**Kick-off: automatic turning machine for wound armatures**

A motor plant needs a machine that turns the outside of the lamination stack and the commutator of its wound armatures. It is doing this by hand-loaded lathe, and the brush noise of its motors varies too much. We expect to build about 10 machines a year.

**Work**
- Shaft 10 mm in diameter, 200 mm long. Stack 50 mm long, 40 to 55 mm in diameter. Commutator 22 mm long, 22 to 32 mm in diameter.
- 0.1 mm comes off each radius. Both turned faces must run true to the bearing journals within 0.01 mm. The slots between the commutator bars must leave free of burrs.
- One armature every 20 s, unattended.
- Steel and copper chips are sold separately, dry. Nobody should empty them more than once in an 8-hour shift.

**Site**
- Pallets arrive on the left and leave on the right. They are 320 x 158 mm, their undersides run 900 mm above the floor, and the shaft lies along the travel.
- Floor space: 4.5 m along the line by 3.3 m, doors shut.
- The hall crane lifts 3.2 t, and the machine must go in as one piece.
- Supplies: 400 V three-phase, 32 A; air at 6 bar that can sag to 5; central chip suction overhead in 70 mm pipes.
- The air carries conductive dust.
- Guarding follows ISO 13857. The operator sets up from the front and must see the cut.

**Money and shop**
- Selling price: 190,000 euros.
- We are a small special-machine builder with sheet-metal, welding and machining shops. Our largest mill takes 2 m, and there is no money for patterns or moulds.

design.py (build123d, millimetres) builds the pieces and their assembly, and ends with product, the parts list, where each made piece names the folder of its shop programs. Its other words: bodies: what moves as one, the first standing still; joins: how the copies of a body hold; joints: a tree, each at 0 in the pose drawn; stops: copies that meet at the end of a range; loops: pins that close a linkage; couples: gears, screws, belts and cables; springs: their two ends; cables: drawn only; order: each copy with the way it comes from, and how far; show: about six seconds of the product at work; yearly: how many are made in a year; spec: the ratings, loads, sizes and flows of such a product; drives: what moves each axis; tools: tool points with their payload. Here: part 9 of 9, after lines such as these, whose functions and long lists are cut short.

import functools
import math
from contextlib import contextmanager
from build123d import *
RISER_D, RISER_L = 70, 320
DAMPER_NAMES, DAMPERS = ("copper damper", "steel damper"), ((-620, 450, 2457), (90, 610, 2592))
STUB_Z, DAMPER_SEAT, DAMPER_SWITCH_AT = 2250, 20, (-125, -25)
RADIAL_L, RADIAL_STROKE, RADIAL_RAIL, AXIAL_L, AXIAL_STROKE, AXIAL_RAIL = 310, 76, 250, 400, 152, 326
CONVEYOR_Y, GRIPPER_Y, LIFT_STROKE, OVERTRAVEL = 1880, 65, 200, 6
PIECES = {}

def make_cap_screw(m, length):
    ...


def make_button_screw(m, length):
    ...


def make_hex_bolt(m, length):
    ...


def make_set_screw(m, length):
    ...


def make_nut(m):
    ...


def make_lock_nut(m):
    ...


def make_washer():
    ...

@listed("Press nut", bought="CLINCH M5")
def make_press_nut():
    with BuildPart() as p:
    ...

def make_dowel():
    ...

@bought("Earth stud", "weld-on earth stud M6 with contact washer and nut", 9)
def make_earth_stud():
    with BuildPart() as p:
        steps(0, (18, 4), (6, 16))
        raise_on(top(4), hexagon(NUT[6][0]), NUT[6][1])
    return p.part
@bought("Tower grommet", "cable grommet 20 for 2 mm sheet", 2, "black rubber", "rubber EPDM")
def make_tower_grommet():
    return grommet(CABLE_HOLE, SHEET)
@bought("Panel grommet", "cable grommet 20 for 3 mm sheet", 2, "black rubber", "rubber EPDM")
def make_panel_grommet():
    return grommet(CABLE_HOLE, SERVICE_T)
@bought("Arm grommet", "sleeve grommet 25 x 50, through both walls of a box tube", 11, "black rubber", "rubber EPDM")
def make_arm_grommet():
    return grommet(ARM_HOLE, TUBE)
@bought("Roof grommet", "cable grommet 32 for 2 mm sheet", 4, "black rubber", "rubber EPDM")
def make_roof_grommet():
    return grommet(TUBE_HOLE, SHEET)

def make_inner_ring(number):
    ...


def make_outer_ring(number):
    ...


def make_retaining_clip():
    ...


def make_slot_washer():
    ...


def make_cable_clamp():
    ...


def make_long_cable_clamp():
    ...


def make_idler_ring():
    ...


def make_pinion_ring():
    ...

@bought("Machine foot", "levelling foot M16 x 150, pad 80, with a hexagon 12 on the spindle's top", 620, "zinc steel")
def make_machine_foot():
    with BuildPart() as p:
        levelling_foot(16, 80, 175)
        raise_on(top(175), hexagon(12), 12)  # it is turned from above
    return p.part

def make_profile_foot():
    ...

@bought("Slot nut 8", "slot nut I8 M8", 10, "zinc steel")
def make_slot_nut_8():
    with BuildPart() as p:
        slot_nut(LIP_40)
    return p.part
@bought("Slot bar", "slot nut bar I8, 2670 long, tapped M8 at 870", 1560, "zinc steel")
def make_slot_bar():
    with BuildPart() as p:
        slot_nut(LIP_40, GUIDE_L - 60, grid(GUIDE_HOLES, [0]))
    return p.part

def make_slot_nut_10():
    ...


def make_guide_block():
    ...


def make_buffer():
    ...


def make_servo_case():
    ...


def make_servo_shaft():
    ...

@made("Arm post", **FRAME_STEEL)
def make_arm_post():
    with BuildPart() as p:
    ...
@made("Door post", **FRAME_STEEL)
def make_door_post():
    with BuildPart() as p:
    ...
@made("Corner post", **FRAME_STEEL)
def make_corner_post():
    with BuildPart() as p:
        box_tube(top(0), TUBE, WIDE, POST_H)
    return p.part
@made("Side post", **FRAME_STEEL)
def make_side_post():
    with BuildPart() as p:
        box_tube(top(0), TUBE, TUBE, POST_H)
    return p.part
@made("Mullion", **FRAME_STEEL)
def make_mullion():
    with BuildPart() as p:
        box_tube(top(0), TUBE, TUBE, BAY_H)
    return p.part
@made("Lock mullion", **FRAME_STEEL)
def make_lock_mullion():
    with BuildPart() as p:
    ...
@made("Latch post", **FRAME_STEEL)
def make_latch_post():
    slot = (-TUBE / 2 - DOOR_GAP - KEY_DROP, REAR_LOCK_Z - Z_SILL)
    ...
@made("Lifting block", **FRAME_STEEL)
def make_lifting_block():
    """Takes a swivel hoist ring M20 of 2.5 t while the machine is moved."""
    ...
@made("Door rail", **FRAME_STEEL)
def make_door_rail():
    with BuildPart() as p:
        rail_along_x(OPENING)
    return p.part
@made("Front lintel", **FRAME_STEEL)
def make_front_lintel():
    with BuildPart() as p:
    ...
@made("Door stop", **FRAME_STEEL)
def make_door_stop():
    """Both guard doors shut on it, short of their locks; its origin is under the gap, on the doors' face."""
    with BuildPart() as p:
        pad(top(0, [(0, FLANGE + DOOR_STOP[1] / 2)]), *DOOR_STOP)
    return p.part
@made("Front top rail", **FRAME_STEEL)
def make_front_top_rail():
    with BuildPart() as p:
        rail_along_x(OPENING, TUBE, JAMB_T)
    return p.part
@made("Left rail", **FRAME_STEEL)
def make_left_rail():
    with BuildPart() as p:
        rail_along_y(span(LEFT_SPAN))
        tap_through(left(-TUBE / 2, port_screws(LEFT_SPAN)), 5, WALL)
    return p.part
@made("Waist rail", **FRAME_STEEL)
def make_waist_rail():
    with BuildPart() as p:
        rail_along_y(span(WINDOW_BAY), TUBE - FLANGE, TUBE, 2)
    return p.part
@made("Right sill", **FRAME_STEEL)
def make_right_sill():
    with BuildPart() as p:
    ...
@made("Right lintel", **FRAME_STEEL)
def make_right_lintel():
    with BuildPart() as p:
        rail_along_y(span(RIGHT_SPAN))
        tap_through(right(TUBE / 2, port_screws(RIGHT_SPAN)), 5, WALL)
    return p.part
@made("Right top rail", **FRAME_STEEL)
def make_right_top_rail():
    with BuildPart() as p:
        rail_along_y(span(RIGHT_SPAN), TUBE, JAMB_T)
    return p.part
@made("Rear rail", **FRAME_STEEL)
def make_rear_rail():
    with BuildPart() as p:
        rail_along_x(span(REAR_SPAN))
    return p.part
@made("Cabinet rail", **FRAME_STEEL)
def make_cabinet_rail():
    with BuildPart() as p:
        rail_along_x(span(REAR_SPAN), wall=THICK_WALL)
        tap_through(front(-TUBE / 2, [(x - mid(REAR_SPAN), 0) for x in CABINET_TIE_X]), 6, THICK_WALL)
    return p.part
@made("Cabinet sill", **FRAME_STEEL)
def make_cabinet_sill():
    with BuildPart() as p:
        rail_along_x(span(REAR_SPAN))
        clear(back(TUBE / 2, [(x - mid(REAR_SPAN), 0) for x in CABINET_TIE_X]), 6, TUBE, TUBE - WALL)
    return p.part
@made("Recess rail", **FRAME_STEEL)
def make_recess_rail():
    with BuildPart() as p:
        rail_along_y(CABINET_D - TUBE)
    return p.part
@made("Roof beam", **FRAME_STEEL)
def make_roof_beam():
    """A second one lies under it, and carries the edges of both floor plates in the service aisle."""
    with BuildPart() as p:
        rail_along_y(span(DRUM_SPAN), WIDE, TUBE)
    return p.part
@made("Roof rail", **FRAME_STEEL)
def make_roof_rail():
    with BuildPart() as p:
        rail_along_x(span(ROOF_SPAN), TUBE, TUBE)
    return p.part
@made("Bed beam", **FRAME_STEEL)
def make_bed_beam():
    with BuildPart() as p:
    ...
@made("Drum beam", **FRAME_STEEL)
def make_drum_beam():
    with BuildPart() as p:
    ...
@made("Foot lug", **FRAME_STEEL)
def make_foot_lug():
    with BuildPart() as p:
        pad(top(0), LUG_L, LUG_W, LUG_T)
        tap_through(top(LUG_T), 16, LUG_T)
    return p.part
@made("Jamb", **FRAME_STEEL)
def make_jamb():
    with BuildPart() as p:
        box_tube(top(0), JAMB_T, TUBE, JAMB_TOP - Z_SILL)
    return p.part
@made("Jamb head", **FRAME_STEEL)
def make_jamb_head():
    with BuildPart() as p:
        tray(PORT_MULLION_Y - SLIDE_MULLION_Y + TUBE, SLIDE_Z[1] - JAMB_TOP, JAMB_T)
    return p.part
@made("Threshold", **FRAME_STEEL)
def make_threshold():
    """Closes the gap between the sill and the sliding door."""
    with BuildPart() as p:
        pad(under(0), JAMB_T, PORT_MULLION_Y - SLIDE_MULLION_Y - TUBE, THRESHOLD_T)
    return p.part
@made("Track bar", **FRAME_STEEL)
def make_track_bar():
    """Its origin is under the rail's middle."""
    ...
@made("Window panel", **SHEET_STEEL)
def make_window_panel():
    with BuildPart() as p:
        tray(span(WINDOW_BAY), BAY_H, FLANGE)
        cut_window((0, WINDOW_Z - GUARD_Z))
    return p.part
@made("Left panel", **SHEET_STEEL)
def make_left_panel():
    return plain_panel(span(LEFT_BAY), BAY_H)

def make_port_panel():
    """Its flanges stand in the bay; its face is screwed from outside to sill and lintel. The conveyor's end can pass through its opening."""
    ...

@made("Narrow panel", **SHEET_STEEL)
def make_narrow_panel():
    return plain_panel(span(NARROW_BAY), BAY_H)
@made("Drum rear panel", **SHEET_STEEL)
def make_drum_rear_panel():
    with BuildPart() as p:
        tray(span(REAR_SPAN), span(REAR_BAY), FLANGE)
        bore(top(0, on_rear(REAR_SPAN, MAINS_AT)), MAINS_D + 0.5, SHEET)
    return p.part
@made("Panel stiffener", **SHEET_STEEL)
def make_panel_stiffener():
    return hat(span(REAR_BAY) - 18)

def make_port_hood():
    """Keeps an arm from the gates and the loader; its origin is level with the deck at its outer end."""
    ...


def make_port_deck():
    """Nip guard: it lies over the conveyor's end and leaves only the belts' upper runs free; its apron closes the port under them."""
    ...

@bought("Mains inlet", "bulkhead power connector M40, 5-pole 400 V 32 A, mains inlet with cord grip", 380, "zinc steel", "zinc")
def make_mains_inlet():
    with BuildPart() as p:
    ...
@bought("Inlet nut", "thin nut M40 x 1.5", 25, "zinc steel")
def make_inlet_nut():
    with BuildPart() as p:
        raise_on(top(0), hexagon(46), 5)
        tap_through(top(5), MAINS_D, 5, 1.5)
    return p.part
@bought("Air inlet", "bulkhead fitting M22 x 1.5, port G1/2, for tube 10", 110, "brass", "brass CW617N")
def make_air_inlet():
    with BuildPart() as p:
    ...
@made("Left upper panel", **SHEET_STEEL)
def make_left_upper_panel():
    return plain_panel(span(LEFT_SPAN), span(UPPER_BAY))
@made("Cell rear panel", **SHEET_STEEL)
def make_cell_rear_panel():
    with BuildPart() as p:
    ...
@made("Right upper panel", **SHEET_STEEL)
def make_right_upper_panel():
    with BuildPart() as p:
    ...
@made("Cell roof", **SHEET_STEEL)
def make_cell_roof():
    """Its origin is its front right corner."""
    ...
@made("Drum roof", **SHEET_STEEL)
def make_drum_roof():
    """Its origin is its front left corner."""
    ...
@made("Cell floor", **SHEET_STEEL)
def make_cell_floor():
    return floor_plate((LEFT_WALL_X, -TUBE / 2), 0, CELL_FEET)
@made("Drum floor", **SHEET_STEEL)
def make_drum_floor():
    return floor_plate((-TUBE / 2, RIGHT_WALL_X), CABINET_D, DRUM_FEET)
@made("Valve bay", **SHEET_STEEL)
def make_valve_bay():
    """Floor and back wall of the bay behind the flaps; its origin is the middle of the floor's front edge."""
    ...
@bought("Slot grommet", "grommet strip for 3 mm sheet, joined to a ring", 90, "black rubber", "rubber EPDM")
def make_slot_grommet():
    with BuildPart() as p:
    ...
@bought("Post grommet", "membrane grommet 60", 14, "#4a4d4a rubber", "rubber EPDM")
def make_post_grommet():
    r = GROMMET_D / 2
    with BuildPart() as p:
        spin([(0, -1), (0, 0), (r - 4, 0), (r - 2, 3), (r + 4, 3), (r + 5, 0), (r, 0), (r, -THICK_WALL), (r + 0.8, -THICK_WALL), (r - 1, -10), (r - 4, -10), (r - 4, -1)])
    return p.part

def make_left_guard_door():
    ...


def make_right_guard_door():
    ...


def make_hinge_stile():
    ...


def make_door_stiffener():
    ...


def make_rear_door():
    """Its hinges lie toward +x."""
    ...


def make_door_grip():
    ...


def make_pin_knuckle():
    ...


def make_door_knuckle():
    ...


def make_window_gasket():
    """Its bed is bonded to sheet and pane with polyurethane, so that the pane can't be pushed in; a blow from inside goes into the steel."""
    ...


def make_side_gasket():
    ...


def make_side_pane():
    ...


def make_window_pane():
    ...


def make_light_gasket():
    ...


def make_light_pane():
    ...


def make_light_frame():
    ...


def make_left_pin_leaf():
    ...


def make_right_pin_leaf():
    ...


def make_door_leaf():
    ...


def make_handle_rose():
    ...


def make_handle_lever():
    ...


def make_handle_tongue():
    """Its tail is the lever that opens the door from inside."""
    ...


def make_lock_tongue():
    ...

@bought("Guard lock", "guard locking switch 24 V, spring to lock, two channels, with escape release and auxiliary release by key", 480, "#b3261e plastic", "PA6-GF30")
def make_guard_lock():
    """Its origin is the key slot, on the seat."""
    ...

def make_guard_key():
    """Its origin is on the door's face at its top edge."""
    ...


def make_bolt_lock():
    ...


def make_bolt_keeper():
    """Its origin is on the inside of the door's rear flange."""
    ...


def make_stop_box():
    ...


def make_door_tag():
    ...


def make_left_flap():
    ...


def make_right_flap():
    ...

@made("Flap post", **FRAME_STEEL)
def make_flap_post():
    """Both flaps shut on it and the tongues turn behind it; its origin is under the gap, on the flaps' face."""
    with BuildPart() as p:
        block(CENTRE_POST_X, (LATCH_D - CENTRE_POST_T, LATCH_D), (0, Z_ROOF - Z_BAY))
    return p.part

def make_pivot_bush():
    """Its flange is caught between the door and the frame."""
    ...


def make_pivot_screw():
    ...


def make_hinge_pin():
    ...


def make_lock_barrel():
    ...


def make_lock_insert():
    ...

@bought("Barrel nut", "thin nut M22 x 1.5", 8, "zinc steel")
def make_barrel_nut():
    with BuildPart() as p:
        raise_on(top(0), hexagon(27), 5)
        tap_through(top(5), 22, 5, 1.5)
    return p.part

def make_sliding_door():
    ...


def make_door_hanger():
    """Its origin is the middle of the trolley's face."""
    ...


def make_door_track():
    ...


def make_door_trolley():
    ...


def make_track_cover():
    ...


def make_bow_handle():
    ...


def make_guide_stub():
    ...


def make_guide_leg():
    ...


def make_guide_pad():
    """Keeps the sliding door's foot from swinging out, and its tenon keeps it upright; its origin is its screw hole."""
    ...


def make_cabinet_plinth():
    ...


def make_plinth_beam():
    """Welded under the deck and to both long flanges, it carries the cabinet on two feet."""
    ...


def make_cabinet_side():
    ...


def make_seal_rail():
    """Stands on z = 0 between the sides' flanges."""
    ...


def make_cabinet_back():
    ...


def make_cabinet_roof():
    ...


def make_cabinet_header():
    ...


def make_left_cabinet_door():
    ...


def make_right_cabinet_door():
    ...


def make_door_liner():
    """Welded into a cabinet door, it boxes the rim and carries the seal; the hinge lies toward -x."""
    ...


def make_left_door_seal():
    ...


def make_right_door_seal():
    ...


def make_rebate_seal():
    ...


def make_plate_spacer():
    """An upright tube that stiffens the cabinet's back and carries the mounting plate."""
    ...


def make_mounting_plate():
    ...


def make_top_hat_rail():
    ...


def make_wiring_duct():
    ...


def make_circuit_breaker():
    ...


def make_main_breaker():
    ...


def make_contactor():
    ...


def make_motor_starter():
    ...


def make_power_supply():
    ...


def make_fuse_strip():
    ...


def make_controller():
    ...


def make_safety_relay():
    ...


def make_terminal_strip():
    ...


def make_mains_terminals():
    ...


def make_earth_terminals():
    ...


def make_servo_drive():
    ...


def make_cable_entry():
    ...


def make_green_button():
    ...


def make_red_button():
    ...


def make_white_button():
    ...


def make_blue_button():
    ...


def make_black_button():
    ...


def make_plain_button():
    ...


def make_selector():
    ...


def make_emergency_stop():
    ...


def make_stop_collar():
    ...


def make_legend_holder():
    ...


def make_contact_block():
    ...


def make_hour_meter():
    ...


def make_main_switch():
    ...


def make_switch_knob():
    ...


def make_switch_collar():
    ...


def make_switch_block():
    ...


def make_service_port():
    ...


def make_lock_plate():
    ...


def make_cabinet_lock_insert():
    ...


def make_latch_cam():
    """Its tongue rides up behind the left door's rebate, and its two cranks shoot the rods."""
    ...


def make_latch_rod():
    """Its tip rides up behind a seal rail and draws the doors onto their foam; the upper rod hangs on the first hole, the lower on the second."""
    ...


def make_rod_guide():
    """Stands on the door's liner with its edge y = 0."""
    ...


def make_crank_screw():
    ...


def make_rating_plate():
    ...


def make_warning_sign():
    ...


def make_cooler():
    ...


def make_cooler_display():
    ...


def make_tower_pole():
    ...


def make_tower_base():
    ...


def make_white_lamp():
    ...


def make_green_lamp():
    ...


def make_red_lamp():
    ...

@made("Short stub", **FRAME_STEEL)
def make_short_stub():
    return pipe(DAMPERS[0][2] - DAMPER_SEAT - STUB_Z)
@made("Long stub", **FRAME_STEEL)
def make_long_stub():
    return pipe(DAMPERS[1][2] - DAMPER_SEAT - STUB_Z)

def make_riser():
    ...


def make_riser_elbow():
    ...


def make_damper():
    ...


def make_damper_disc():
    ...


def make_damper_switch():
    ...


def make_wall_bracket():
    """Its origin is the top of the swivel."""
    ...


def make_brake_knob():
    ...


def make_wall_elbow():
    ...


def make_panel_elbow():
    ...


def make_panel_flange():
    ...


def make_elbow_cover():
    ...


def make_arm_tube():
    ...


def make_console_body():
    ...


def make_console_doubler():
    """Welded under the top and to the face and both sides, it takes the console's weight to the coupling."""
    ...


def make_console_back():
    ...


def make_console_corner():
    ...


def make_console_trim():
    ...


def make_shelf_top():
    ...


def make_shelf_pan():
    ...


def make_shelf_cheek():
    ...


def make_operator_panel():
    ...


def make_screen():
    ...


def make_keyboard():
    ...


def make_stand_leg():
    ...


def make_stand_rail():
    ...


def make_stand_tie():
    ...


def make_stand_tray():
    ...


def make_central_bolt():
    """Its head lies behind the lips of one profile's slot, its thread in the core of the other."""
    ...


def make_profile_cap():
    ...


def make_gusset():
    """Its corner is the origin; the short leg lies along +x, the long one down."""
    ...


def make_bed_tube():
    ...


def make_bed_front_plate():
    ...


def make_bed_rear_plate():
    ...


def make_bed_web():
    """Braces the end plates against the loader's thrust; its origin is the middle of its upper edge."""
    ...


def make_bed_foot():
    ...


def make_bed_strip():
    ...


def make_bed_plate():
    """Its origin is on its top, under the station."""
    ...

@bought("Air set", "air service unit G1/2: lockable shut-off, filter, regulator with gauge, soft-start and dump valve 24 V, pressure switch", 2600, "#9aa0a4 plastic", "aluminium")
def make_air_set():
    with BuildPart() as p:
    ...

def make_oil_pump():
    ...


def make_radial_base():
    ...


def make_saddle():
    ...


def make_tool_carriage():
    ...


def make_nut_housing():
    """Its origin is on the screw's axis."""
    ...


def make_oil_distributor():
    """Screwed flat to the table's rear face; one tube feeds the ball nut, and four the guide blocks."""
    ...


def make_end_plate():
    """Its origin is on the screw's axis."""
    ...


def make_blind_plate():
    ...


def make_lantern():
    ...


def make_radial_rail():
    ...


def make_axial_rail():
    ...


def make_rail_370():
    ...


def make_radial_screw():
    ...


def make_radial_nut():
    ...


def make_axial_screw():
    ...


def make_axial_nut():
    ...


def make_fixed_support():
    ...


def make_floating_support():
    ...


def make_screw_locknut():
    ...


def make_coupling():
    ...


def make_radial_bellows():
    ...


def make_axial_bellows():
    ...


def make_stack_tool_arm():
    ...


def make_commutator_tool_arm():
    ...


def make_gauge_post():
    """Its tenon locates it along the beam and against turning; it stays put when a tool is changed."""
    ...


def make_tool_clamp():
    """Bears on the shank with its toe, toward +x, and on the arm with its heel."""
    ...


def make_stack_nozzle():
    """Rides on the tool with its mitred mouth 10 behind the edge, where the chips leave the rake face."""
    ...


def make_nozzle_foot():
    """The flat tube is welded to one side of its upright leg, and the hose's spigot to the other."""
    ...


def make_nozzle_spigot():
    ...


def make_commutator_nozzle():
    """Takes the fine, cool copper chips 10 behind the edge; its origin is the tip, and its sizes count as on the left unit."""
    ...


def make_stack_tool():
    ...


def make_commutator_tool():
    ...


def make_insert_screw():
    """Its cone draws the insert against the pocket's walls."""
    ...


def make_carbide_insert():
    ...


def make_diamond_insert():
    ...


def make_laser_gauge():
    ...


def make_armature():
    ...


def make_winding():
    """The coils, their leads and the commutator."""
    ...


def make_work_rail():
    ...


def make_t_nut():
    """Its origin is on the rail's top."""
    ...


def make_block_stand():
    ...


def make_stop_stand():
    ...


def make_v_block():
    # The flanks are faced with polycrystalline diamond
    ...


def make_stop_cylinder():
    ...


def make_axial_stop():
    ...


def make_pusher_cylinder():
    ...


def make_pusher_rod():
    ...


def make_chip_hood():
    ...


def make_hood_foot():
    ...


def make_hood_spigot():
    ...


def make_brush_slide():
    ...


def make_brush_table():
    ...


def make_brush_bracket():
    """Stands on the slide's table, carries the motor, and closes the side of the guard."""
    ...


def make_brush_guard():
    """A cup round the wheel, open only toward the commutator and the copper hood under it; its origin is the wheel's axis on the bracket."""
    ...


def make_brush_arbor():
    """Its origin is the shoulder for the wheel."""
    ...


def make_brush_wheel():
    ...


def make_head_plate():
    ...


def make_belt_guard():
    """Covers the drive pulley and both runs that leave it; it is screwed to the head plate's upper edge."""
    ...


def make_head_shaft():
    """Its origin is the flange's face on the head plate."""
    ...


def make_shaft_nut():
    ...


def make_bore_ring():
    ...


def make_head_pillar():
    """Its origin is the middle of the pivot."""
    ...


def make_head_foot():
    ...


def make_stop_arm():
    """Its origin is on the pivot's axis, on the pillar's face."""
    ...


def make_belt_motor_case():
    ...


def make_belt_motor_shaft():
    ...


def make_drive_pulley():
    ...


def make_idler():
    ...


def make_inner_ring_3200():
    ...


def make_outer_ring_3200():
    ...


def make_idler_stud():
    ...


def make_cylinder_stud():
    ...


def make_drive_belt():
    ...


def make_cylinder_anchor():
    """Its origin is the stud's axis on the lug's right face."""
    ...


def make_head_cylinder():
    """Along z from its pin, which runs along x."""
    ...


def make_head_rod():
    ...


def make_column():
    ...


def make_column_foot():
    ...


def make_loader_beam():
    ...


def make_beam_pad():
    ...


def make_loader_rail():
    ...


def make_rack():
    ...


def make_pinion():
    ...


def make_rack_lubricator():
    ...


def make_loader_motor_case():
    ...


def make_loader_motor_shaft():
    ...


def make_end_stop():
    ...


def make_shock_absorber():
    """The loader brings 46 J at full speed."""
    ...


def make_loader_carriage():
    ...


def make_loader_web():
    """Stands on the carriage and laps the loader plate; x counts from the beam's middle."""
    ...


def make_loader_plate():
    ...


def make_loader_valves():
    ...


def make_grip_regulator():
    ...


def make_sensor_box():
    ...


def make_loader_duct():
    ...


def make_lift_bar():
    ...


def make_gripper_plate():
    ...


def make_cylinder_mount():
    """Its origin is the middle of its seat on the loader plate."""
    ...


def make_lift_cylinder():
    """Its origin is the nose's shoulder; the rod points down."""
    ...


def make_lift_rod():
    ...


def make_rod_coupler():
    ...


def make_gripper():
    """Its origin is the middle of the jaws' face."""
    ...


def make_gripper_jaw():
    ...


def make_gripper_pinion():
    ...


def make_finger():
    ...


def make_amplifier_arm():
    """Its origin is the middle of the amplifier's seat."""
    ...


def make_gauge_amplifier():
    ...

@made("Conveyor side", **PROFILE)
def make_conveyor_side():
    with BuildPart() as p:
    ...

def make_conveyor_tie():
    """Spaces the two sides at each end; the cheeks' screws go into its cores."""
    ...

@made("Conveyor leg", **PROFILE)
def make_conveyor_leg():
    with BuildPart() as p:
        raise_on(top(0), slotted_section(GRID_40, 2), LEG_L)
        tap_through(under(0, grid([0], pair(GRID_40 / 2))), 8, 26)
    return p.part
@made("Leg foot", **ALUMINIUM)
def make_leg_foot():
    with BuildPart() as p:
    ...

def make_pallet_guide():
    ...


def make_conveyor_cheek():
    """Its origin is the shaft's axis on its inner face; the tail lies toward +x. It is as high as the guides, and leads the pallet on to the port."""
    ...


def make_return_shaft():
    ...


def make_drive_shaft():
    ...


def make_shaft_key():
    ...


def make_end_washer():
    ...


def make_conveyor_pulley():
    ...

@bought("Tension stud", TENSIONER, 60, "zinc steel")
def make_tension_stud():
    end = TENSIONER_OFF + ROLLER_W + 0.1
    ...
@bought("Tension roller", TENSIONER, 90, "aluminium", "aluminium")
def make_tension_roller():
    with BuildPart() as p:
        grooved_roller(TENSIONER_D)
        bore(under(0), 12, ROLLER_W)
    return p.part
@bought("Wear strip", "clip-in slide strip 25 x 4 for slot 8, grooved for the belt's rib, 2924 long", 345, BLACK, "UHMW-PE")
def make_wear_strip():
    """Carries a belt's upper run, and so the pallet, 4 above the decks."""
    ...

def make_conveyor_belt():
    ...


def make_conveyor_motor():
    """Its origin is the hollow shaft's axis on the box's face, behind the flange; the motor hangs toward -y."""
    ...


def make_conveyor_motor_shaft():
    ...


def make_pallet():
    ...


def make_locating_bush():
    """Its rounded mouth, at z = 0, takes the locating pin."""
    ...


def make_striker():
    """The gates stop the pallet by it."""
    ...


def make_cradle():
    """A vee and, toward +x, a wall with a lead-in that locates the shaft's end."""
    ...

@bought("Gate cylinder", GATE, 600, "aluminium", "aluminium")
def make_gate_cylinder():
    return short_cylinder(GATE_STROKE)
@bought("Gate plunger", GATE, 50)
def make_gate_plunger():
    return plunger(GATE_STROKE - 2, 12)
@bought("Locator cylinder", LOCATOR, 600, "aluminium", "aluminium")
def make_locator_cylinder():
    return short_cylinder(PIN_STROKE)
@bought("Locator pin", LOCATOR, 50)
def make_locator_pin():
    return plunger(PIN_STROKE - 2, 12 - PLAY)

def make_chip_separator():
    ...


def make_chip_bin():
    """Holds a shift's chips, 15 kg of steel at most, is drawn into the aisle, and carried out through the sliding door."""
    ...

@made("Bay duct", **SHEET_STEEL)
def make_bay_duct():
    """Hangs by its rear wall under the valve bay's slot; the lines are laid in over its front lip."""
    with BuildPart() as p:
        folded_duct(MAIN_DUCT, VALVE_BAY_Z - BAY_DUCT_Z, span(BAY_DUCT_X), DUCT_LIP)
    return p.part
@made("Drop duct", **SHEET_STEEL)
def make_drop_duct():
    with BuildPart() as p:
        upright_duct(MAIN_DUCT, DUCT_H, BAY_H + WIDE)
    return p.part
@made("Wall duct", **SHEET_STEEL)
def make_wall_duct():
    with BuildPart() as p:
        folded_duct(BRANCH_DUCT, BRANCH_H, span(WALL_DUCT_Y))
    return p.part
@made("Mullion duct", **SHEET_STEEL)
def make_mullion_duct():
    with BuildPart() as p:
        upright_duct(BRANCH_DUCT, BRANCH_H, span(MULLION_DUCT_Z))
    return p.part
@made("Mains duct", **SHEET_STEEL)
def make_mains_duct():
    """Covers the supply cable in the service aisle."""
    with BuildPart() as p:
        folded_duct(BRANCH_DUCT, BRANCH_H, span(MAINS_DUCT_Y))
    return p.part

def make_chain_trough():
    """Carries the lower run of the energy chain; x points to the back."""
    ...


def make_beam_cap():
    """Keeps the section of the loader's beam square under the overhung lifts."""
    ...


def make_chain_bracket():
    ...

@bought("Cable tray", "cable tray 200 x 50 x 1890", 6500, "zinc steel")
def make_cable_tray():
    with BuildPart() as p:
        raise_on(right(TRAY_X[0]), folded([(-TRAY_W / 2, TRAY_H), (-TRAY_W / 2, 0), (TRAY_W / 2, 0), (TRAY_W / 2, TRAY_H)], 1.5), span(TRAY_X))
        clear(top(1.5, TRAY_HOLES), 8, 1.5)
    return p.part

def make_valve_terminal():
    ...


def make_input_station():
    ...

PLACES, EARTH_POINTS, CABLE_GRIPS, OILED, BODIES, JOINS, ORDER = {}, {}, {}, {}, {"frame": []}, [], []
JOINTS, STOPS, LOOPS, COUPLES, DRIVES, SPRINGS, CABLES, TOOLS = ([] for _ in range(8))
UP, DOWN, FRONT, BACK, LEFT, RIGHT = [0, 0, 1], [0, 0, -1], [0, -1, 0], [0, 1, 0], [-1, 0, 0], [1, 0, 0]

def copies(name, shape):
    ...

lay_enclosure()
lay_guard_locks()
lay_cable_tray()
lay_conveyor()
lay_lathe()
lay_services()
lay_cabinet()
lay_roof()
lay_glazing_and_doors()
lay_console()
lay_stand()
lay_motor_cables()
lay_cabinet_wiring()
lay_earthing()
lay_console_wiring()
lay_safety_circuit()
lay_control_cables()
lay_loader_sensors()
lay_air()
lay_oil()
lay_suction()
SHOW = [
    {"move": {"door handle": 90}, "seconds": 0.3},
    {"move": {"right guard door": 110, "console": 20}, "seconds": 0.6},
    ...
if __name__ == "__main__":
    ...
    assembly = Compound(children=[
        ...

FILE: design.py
        *copies("Pallet guide", make_pallet_guide()),  # Pallet guide
        *copies("Conveyor tie", make_conveyor_tie()),  # Conveyor tie
        *copies("Return shaft", make_return_shaft()),  # Return shaft
        *copies("Conveyor pulley", make_conveyor_pulley()),  # Conveyor pulley
        *copies("Set screw M8x20", make_set_screw(8, 20)),  # Set screw M8x20
        *copies("Conveyor cheek", make_conveyor_cheek()),  # Conveyor cheek
        *copies("Inner ring 6004", make_inner_ring(6004)),  # Inner ring 6004
        *copies("Outer ring 6004", make_outer_ring(6004)),  # Outer ring 6004
        *copies("Cap screw M8x75", make_cap_screw(8, 75)),  # Cap screw M8x75
        *copies("Drive shaft", make_drive_shaft()),  # Drive shaft
        *copies("Conveyor motor", make_conveyor_motor()),  # Conveyor motor
        *copies("Conveyor motor shaft", make_conveyor_motor_shaft()),  # Conveyor motor shaft
        *copies("Cap screw M6x16", make_cap_screw(6, 16)),  # Cap screw M6x16
        *copies("Shaft key", make_shaft_key()),  # Shaft key
        *copies("End washer", make_end_washer()),  # End washer
        *copies("Cap screw M5x16", make_cap_screw(5, 16)),  # Cap screw M5x16
        *copies("Conveyor belt", make_conveyor_belt()),  # Conveyor belt
        *copies("Port panel", make_port_panel()),  # Port panel
        *copies("Port hood", make_port_hood()),  # Port hood
        *copies("Port deck", make_port_deck()),  # Port deck
        *copies("Button screw M5x10", make_button_screw(5, 10)),  # Button screw M5x10
        *copies("Pallet", make_pallet()),  # Pallet
        *copies("Locating bush", make_locating_bush()),  # Locating bush
        *copies("Striker", make_striker()),  # Striker
        *copies("Cradle", make_cradle()),  # Cradle
        *copies("Cap screw M6x25", make_cap_screw(6, 25)),  # Cap screw M6x25
        *copies("Armature", make_armature()),  # Armature
        *copies("Winding", make_winding()),  # Winding
        *copies("Bed front plate", make_bed_front_plate()),  # Bed front plate
        *copies("Bed tube", make_bed_tube()),  # Bed tube
        *copies("Bed rear plate", make_bed_rear_plate()),  # Bed rear plate
        *copies("Bed foot", make_bed_foot()),  # Bed foot
        *copies("Bed strip", make_bed_strip()),  # Bed strip
        *copies("Bed web", make_bed_web()),  # Bed web
        *copies("Bed plate", make_bed_plate()),  # Bed plate
        *copies("Dowel", make_dowel()),  # Dowel
        *copies("Cap screw M12x45", make_cap_screw(12, 45)),  # Cap screw M12x45
        *copies("Oil pump", make_oil_pump()),  # Oil pump
        *copies("Radial base", make_radial_base()),  # Radial base
        *copies("Radial rail", make_radial_rail()),  # Radial rail
        *copies("Cap screw M5x20", make_cap_screw(5, 20)),  # Cap screw M5x20
        *copies("Guide block", make_guide_block()),  # Guide block
        *copies("Buffer", make_buffer()),  # Buffer
        *copies("Radial screw", make_radial_screw()),  # Radial screw
        *copies("Radial nut", make_radial_nut()),  # Radial nut
        *copies("Nut housing", make_nut_housing()),  # Nut housing
        *copies("Floating support", make_floating_support()),  # Floating support
        *copies("Fixed support", make_fixed_support()),  # Fixed support
        *copies("Screw locknut", make_screw_locknut()),  # Screw locknut
        *copies("Cap screw M6x40", make_cap_screw(6, 40)),  # Cap screw M6x40
        *copies("Blind plate", make_blind_plate()),  # Blind plate
        *copies("End plate", make_end_plate()),  # End plate
        *copies("Coupling", make_coupling()),  # Coupling
        *copies("Lantern", make_lantern()),  # Lantern
        *copies("Servo case", make_servo_case()),  # Servo case
        *copies("Servo shaft", make_servo_shaft()),  # Servo shaft
        *copies("Cap screw M5x65", make_cap_screw(5, 65)),  # Cap screw M5x65
        *copies("Oil distributor", make_oil_distributor()),  # Oil distributor
        *copies("Saddle", make_saddle()),  # Saddle
        *copies("Radial bellows", make_radial_bellows()),  # Radial bellows
        *copies("Axial rail", make_axial_rail()),  # Axial rail
        *copies("Axial screw", make_axial_screw()),  # Axial screw
        *copies("Axial nut", make_axial_nut()),  # Axial nut
        *copies("Tool carriage", make_tool_carriage()),  # Tool carriage
        *copies("Axial bellows", make_axial_bellows()),  # Axial bellows
        *copies("Stack tool arm", make_stack_tool_arm()),  # Stack tool arm
        *copies("Stack tool", make_stack_tool()),  # Stack tool
        *copies("Carbide insert", make_carbide_insert()),  # Carbide insert
        *copies("Insert screw", make_insert_screw()),  # Insert screw
        *copies("Tool clamp", make_tool_clamp()),  # Tool clamp
        *copies("Cap screw M6x20", make_cap_screw(6, 20)),  # Cap screw M6x20
        *copies("Stack nozzle", make_stack_nozzle()),  # Stack nozzle
        *copies("Nozzle foot", make_nozzle_foot()),  # Nozzle foot
        *copies("Nozzle spigot", make_nozzle_spigot()),  # Nozzle spigot
        *copies("Gauge post", make_gauge_post()),  # Gauge post
        *copies("Laser gauge", make_laser_gauge()),  # Laser gauge
        *copies("Cap screw M4x20", make_cap_screw(4, 20)),  # Cap screw M4x20
        *copies("Commutator tool arm", make_commutator_tool_arm()),  # Commutator tool arm
        *copies("Commutator tool", make_commutator_tool()),  # Commutator tool
        *copies("Diamond insert", make_diamond_insert()),  # Diamond insert
        *copies("Commutator nozzle", make_commutator_nozzle()),  # Commutator nozzle
        *copies("Work rail", make_work_rail()),  # Work rail
        *copies("Cap screw M8x40", make_cap_screw(8, 40)),  # Cap screw M8x40
        *copies("Hood foot", make_hood_foot()),  # Hood foot
        *copies("Chip hood", make_chip_hood()),  # Chip hood
        *copies("Hood spigot", make_hood_spigot()),  # Hood spigot
        *copies("T-nut", make_t_nut()),  # T-nut
        *copies("Block stand", make_block_stand()),  # Block stand
        *copies("V block", make_v_block()),  # V block
        *copies("Stop stand", make_stop_stand()),  # Stop stand
        *copies("Axial stop", make_axial_stop()),  # Axial stop
        *copies("Stop cylinder", make_stop_cylinder()),  # Stop cylinder
        *copies("Pusher cylinder", make_pusher_cylinder()),  # Pusher cylinder
        *copies("Pusher rod", make_pusher_rod()),  # Pusher rod
        *copies("Set screw M6x12", make_set_screw(6, 12)),  # Set screw M6x12
        *copies("Brush slide", make_brush_slide()),  # Brush slide
        *copies("Brush table", make_brush_table()),  # Brush table
        *copies("Brush bracket", make_brush_bracket()),  # Brush bracket
        *copies("Brush arbor", make_brush_arbor()),  # Brush arbor
        *copies("Brush wheel", make_brush_wheel()),  # Brush wheel
        *copies("Brush guard", make_brush_guard()),  # Brush guard
        *copies("Head pillar", make_head_pillar()),  # Head pillar
        *copies("Head foot", make_head_foot()),  # Head foot
        *copies("Cap screw M10x35", make_cap_screw(10, 35)),  # Cap screw M10x35
        *copies("Bore ring", make_bore_ring()),  # Bore ring
        *copies("Stop arm", make_stop_arm()),  # Stop arm
        *copies("Nut M10", make_nut(10)),  # Nut M10
        *copies("Stop screw", make_hex_bolt(10, 60)),  # Stop screw
        *copies("Head shaft", make_head_shaft()),  # Head shaft
        *copies("Shaft nut", make_shaft_nut()),  # Shaft nut
        *copies("Head plate", make_head_plate()),  # Head plate
        *copies("Belt motor case", make_belt_motor_case()),  # Belt motor case
        *copies("Belt motor shaft", make_belt_motor_shaft()),  # Belt motor shaft
        *copies("Drive pulley", make_drive_pulley()),  # Drive pulley
        *copies("Idler stud", make_idler_stud()),  # Idler stud
        *copies("Lock nut M10", make_lock_nut(10)),  # Lock nut M10
        *copies("Idler", make_idler()),  # Idler
        *copies("Inner ring 3200", make_inner_ring_3200()),  # Inner ring 3200
        *copies("Outer ring 3200", make_outer_ring_3200()),  # Outer ring 3200
        *copies("Idler ring", make_idler_ring()),  # Idler ring
        *copies("Drive belt", make_drive_belt()),  # Drive belt
        *copies("Belt guard", make_belt_guard()),  # Belt guard
        *copies("Cylinder stud", make_cylinder_stud()),  # Cylinder stud
        *copies("Cylinder anchor", make_cylinder_anchor()),  # Cylinder anchor
        *copies("Head cylinder", make_head_cylinder()),  # Head cylinder
        *copies("Head rod", make_head_rod()),  # Head rod
        *copies("Retaining clip", make_retaining_clip()),  # Retaining clip
        *copies("Slot washer", make_slot_washer()),  # Slot washer
        *copies("Cable clamp", make_cable_clamp()),  # Cable clamp
        *copies("Long cable clamp", make_long_cable_clamp()),  # Long cable clamp
        *copies("Loader beam", make_loader_beam()),  # Loader beam
        *copies("Beam pad", make_beam_pad()),  # Beam pad
        *copies("Beam cap", make_beam_cap()),  # Beam cap
        *copies("Column", make_column()),  # Column
        *copies("Column foot", make_column_foot()),  # Column foot
        *copies("Chain trough", make_chain_trough()),  # Chain trough
        *copies("Amplifier arm", make_amplifier_arm()),  # Amplifier arm
        *copies("Chain bracket", make_chain_bracket()),  # Chain bracket
        *copies("Loader rail", make_loader_rail()),  # Loader rail
        *copies("Rack", make_rack()),  # Rack
        *copies("Pinion", make_pinion()),  # Pinion
        *copies("End stop", make_end_stop()),  # End stop
        *copies("Shock absorber", make_shock_absorber()),  # Shock absorber
        *copies("Loader carriage", make_loader_carriage()),  # Loader carriage
        *copies("Loader web", make_loader_web()),  # Loader web
        *copies("Loader plate", make_loader_plate()),  # Loader plate
        *copies("Loader motor case", make_loader_motor_case()),  # Loader motor case
        *copies("Loader motor shaft", make_loader_motor_shaft()),  # Loader motor shaft
        *copies("Rack lubricator", make_rack_lubricator()),  # Rack lubricator
        *copies("Gripper", make_gripper()),  # Gripper
        *copies("Gripper pinion", make_gripper_pinion()),  # Gripper pinion
        *copies("Gripper jaw", make_gripper_jaw()),  # Gripper jaw
        *copies("Finger", make_finger()),  # Finger
        *copies("Gripper plate", make_gripper_plate()),  # Gripper plate
        *copies("Lift bar", make_lift_bar()),  # Lift bar
        *copies("Rail 370", make_rail_370()),  # Rail 370
        *copies("Rod coupler", make_rod_coupler()),  # Rod coupler
        *copies("Cylinder mount", make_cylinder_mount()),  # Cylinder mount
        *copies("Lift cylinder", make_lift_cylinder()),  # Lift cylinder
        *copies("Lift rod", make_lift_rod()),  # Lift rod
        *copies("Loader valves", make_loader_valves()),  # Loader valves
        *copies("Grip regulator", make_grip_regulator()),  # Grip regulator
        *copies("Sensor box", make_sensor_box()),  # Sensor box
        *copies("Loader duct", make_loader_duct()),  # Loader duct
        *copies("Pinion ring", make_pinion_ring()),  # Pinion ring
        *copies("Gauge amplifier", make_gauge_amplifier()),  # Gauge amplifier
        *copies("Chip separator", make_chip_separator()),  # Chip separator
        *copies("Chip bin", make_chip_bin()),  # Chip bin
        *copies("Cap screw M8x20", make_cap_screw(8, 20)),  # Cap screw M8x20
        *copies("Top-hat rail", make_top_hat_rail()),  # Top-hat rail
        *copies("Button screw M5x8", make_button_screw(5, 8)),  # Button screw M5x8
        *copies("Input station", make_input_station()),  # Input station
        *copies("Valve terminal", make_valve_terminal()),  # Valve terminal
        *copies("Cabinet plinth", make_cabinet_plinth()),  # Cabinet plinth
        *copies("Plinth beam", make_plinth_beam()),  # Plinth beam
        *copies("Cabinet side", make_cabinet_side()),  # Cabinet side
        *copies("Cabinet back", make_cabinet_back()),  # Cabinet back
        *copies("Plate spacer", make_plate_spacer()),  # Plate spacer
        *copies("Cabinet roof", make_cabinet_roof()),  # Cabinet roof
        *copies("Seal rail", make_seal_rail()),  # Seal rail
        *copies("Cabinet header", make_cabinet_header()),  # Cabinet header
        *copies("Mounting plate", make_mounting_plate()),  # Mounting plate
        *copies("Wiring duct", make_wiring_duct()),  # Wiring duct
        *copies("Servo drive", make_servo_drive()),  # Servo drive
        *copies("Main breaker", make_main_breaker()),  # Main breaker
        *copies("Circuit breaker", make_circuit_breaker()),  # Circuit breaker
        *copies("Motor starter", make_motor_starter()),  # Motor starter
        *copies("Contactor", make_contactor()),  # Contactor
        *copies("Power supply", make_power_supply()),  # Power supply
        *copies("Fuse strip", make_fuse_strip()),  # Fuse strip
        *copies("Controller", make_controller()),  # Controller
        *copies("Safety relay", make_safety_relay()),  # Safety relay
        *copies("Terminal strip", make_terminal_strip()),  # Terminal strip
        *copies("Mains terminals", make_mains_terminals()),  # Mains terminals
        *copies("Earth terminals", make_earth_terminals()),  # Earth terminals
        *copies("Cable entry", make_cable_entry()),  # Cable entry
        *copies("Left cabinet door", make_left_cabinet_door()),  # Left cabinet door
        *copies("Door liner", make_door_liner()),  # Door liner
        *copies("Left door seal", make_left_door_seal()),  # Left door seal
        *copies("Pivot bush", make_pivot_bush()),  # Pivot bush
        *copies("Rebate seal", make_rebate_seal()),  # Rebate seal
        *copies("Hinge pin", make_hinge_pin()),  # Hinge pin
        *copies("Right cabinet door", make_right_cabinet_door()),  # Right cabinet door
        *copies("Rod guide", make_rod_guide()),  # Rod guide
        *copies("Right door seal", make_right_door_seal()),  # Right door seal
        *copies("Legend holder", make_legend_holder()),  # Legend holder
        *copies("Green button", make_green_button()),  # Green button
        *copies("Contact block", make_contact_block()),  # Contact block
        *copies("Red button", make_red_button()),  # Red button
        *copies("Selector", make_selector()),  # Selector
        *copies("Stop collar", make_stop_collar()),  # Stop collar
        *copies("Emergency stop", make_emergency_stop()),  # Emergency stop
        *copies("Hour meter", make_hour_meter()),  # Hour meter
        *copies("Rating plate", make_rating_plate()),  # Rating plate
        *copies("Warning sign", make_warning_sign()),  # Warning sign
        *copies("Service port", make_service_port()),  # Service port
        *copies("Main switch", make_main_switch()),  # Main switch
        *copies("Switch knob", make_switch_knob()),  # Switch knob
        *copies("Switch collar", make_switch_collar()),  # Switch collar
        *copies("Switch block", make_switch_block()),  # Switch block
        *copies("Lock plate", make_lock_plate()),  # Lock plate
        *copies("Cabinet lock insert", make_cabinet_lock_insert()),  # Cabinet lock insert
        *copies("Button screw M4x8", make_button_screw(4, 8)),  # Button screw M4x8
        *copies("Latch cam", make_latch_cam()),  # Latch cam
        *copies("Latch rod", make_latch_rod()),  # Latch rod
        *copies("Crank screw", make_crank_screw()),  # Crank screw
        *copies("Cooler", make_cooler()),  # Cooler
        *copies("Cooler display", make_cooler_display()),  # Cooler display
        *copies("Tower pole", make_tower_pole()),  # Tower pole
        *copies("Tower base", make_tower_base()),  # Tower base
        *copies("White lamp", make_white_lamp()),  # White lamp
        *copies("Green lamp", make_green_lamp()),  # Green lamp
        *copies("Red lamp", make_red_lamp()),  # Red lamp
        *copies("Damper", make_damper()),  # Damper
        *copies("Damper disc", make_damper_disc()),  # Damper disc
        *copies("Damper switch", make_damper_switch()),  # Damper switch
        *copies("Riser", make_riser()),  # Riser
        *copies("Riser elbow", make_riser_elbow()),  # Riser elbow
        *copies("Window pane", make_window_pane()),  # Window pane
        *copies("Window gasket", make_window_gasket()),  # Window gasket
        *copies("Side pane", make_side_pane()),  # Side pane
        *copies("Side gasket", make_side_gasket()),  # Side gasket
        *copies("Left flap", make_left_flap()),  # Left flap
        *copies("Light gasket", make_light_gasket()),  # Light gasket
        *copies("Light pane", make_light_pane()),  # Light pane
        *copies("Light frame", make_light_frame()),  # Light frame
        *copies("Button screw M4x16", make_button_screw(4, 16)),  # Button screw M4x16
        *copies("Pivot screw", make_pivot_screw()),  # Pivot screw
        *copies("Right flap", make_right_flap()),  # Right flap
        *copies("Lock barrel", make_lock_barrel()),  # Lock barrel
        *copies("Lock insert", make_lock_insert()),  # Lock insert
        *copies("Lock tongue", make_lock_tongue()),  # Lock tongue
        *copies("Stop box", make_stop_box()),  # Stop box
        *copies("Bolt lock", make_bolt_lock()),  # Bolt lock
        *copies("Door track", make_door_track()),  # Door track
        *copies("Door trolley", make_door_trolley()),  # Door trolley
        *copies("Button screw M6x16", make_button_screw(6, 16)),  # Button screw M6x16
        *copies("Sliding door", make_sliding_door()),  # Sliding door
        *copies("Door hanger", make_door_hanger()),  # Door hanger
        *copies("Bow handle", make_bow_handle()),  # Bow handle
        *copies("Bolt keeper", make_bolt_keeper()),  # Bolt keeper
        *copies("Track cover", make_track_cover()),  # Track cover
        *copies("Guide stub", make_guide_stub()),  # Guide stub
        *copies("Guide leg", make_guide_leg()),  # Guide leg
        *copies("Profile foot", make_profile_foot()),  # Profile foot
        *copies("Guide pad", make_guide_pad()),  # Guide pad
        *copies("Washer M6", make_washer()),  # Washer M6
        *copies("Cap screw M6x110", make_cap_screw(6, 110)),  # Cap screw M6x110
        *copies("Right guard door", make_right_guard_door()),  # Right guard door
        *copies("Hinge stile", make_hinge_stile()),  # Hinge stile
        *copies("Door stiffener", make_door_stiffener()),  # Door stiffener
        *copies("Door tag", make_door_tag()),  # Door tag
        *copies("Guard key", make_guard_key()),  # Guard key
        *copies("Handle rose", make_handle_rose()),  # Handle rose
        *copies("Handle lever", make_handle_lever()),  # Handle lever
        *copies("Handle tongue", make_handle_tongue()),  # Handle tongue
        *copies("Right pin leaf", make_right_pin_leaf()),  # Right pin leaf
        *copies("Door leaf", make_door_leaf()),  # Door leaf
        *copies("Left guard door", make_left_guard_door()),  # Left guard door
        *copies("Left pin leaf", make_left_pin_leaf()),  # Left pin leaf
        *copies("Rear door", make_rear_door()),  # Rear door
        *copies("Door grip", make_door_grip()),  # Door grip
        *copies("Pin knuckle", make_pin_knuckle()),  # Pin knuckle
        *copies("Door knuckle", make_door_knuckle()),  # Door knuckle
        *copies("Wall bracket", make_wall_bracket()),  # Wall bracket
        *copies("Wall elbow", make_wall_elbow()),  # Wall elbow
        *copies("Brake knob", make_brake_knob()),  # Brake knob
        *copies("Arm tube", make_arm_tube()),  # Arm tube
        *copies("Panel elbow", make_panel_elbow()),  # Panel elbow
        *copies("Panel flange", make_panel_flange()),  # Panel flange
        *copies("Elbow cover", make_elbow_cover()),  # Elbow cover
        *copies("Button screw M4x6", make_button_screw(4, 6)),  # Button screw M4x6
        *copies("Console body", make_console_body()),  # Console body
        *copies("Console doubler", make_console_doubler()),  # Console doubler
        *copies("Shelf pan", make_shelf_pan()),  # Shelf pan
        *copies("Shelf top", make_shelf_top()),  # Shelf top
        *copies("Shelf cheek", make_shelf_cheek()),  # Shelf cheek
        *copies("Console corner", make_console_corner()),  # Console corner
        *copies("Console trim", make_console_trim()),  # Console trim
        *copies("Operator panel", make_operator_panel()),  # Operator panel
        *copies("Screen", make_screen()),  # Screen
        *copies("Black button", make_black_button()),  # Black button
        *copies("White button", make_white_button()),  # White button
        *copies("Blue button", make_blue_button()),  # Blue button
        *copies("Plain button", make_plain_button()),  # Plain button
        *copies("Keyboard", make_keyboard()),  # Keyboard
        *copies("Console back", make_console_back()),  # Console back
        *copies("Stand rail", make_stand_rail()),  # Stand rail
        *copies("Slot nut 10", make_slot_nut_10()),  # Slot nut 10
        *copies("Stand leg", make_stand_leg()),  # Stand leg
        *copies("Central bolt", make_central_bolt()),  # Central bolt
        *copies("Gusset", make_gusset()),  # Gusset
        *copies("Stand tie", make_stand_tie()),  # Stand tie
        *copies("Profile cap", make_profile_cap()),  # Profile cap
        *copies("Stand tray", make_stand_tray()),  # Stand tray
    ])

product = {
    "name": "Lamination stack and commutator turning machine",
    "yearly": 10,
    "pieces": PIECES,
    "bodies": BODIES,
    "joins": JOINS,  # panels and ducts are stitched to every tube that they touch, and only the main seams are listed
    "joints": JOINTS,
    "stops": STOPS,
    "loops": LOOPS,
    "couples": COUPLES,
    "drives": DRIVES,
    "springs": SPRINGS,
    "tools": TOOLS,

    # Supplies
    #   400 V 3-phase, 32 A, from the hall: mains inlet - cable 17 (5 x 6 mm2) - mains terminals - main switch - main breaker C32 - breakers 1 to 3
    #   protective earth: mains terminals - earth terminals - studs on the cabinet's sides, the frame and the bed - straps to five doors
    #   24 V, 10 A, from the power supply behind breaker 2, through the fuse strip:
    #     2 A controller, 2 A safety relay with locks and dump valve, 2 A cabinet door (terminal strip 1), 6 A console, valves, sensors and lamps (terminal strip 2)
    #   air 6 bar, from the hall: air set on the rear wall - hose 16 - air inlet - tube 10 - valve terminals - tube 8 in the energy chain - loader valves
    #     loader valves - tubes 6 - grip regulator - the grippers' valves
    #   oil: pump - tubes 4 - V-blocks; pump - tube 6 - four distributors - ball nuts and guide blocks; the rack has its own lubricator
    #   suction from the hall: risers - dampers - hoses 76 - cyclones - hoses 31 to the tools' nozzles, hoses 46 to the chip hoods
    # Motors; breaker 3 feeds the drives and the conveyor through both safety contactors; each servo has one plug, and a hybrid cable 12 for power and encoder
    #   stack radial and axial: 400 W, drive 1; commutator radial and axial: 400 W, drive 2; brush, 400 W, and belt, 750 W: drive 3; all by the tray
    #   loader: 750 W, drive 4, by the tray and the energy chain
    #   conveyor: 90 W, motor starter and terminal strip 3, cable 9; cooler with its fans: 550 W, breaker 1, cable 9
    # Valves, on the field bus
    #   terminal 1: belt head, axial stop, pusher, brush slide; terminal 2: dampers, gate, queue gate, locator; loader valves: lifts, grippers
    # Inputs and outputs
    #   input station, bus cable 10: signal tower, damper switches, gauge amplifier with both laser gauges,
    #     oil pump, switches of the head cylinder, the brush slide, the gates and the locator
    #   sensor boxes, bus cable 8 in the energy chain: two reed switches on each lift, one switch on each gripper
    #   console, cable 10 through the arm: operator panel, keyboard, buttons
    #   terminal strip 1, cables 5: buttons, selector and hour meter of the cabinet door; controller, cables 5: service ports
    # Safety relay, hard-wired in two channels; it drops the drives' torque, both contactors and the dump valve, and frees the locks at standstill
    #   emergency stops: cabinet door (by terminal strip 1), console (its own cable 6 through the arm), inside the sliding door (in the bolt lock's cable)
    #   guard locks of both front doors and the rear door, cables 6; bolt lock, cable 7; dump valve and its pressure switch, cable 7
    # Ways: cable entry - tray - bed beam - motors and energy chain; tray - drop duct - bay duct - valve bay, guard locks and console arm;
    #   tray - floor beam - rear wall; bay duct - drop duct - bed; bay duct - wall duct - mullion duct - conveyor
    "cables": CABLES,
    "order": ORDER,  # what is "wound" in place is an endless belt slipped over its pulleys, or a rubber ring worked onto an edge
    "show": SHOW,
    "spec": {
        "size": [3950, 2930, 3045],  # with console, air set and risers
        "grams": 2700000,
        "volts": 400,
        "watts": 6000,
        "mates": [
            ["Work rail-1", "T-slot 14"], ["Radial base-1", "rail bed 20"], ["Radial base-1", "BK 12 base"], ["Nut housing-1", "nut housing 16"],
            ["Tool carriage-1", "square block 20 table"], ["Lantern-1", "servo 60 input"], ["Head plate-1", "servo 80 input"],
            ["Head pillar-1", "housing seat 6004"], ["Loader carriage-1", "planetary square 90 mount"], ["Console body-1", "22 hole"], ["Air inlet-1", "G1/2 port"],
            ["Air set-1", "G1/2 port"],
        ],
        "work": [
            {"drive": "stack axial", "by": "motor", "out": "stack axial", "travel": AXIAL_STROKE, "newtons": 100, "rated": 1400},
            {"drive": "commutator radial", "by": "motor", "out": "commutator radial", "travel": RADIAL_STROKE, "newtons": 100, "rated": 1400},
            {"drive": "front lift", "by": "fluid", "out": "front lift", "travel": LIFT_STROKE, "newtons": 25, "rated": 245},
        ],
        "flows": [  # the chip suction, some 50 mbar under the hall's air
            {"of": "air", "bar": 0.05, "in": [x, y, STUB_Z + 5], "out": [x, y, z + RISER_L], "open": {name: 0}, "shut": {name: 90}, "bore": 25}
            for name, (x, y, z) in zip(DAMPER_NAMES, DAMPERS)
        ],
        "loads": [{"on": "Stack tool-1", "newtons": 100, "way": DOWN}, {"on": "V block-1", "newtons": 150, "way": DOWN}],
    },
}
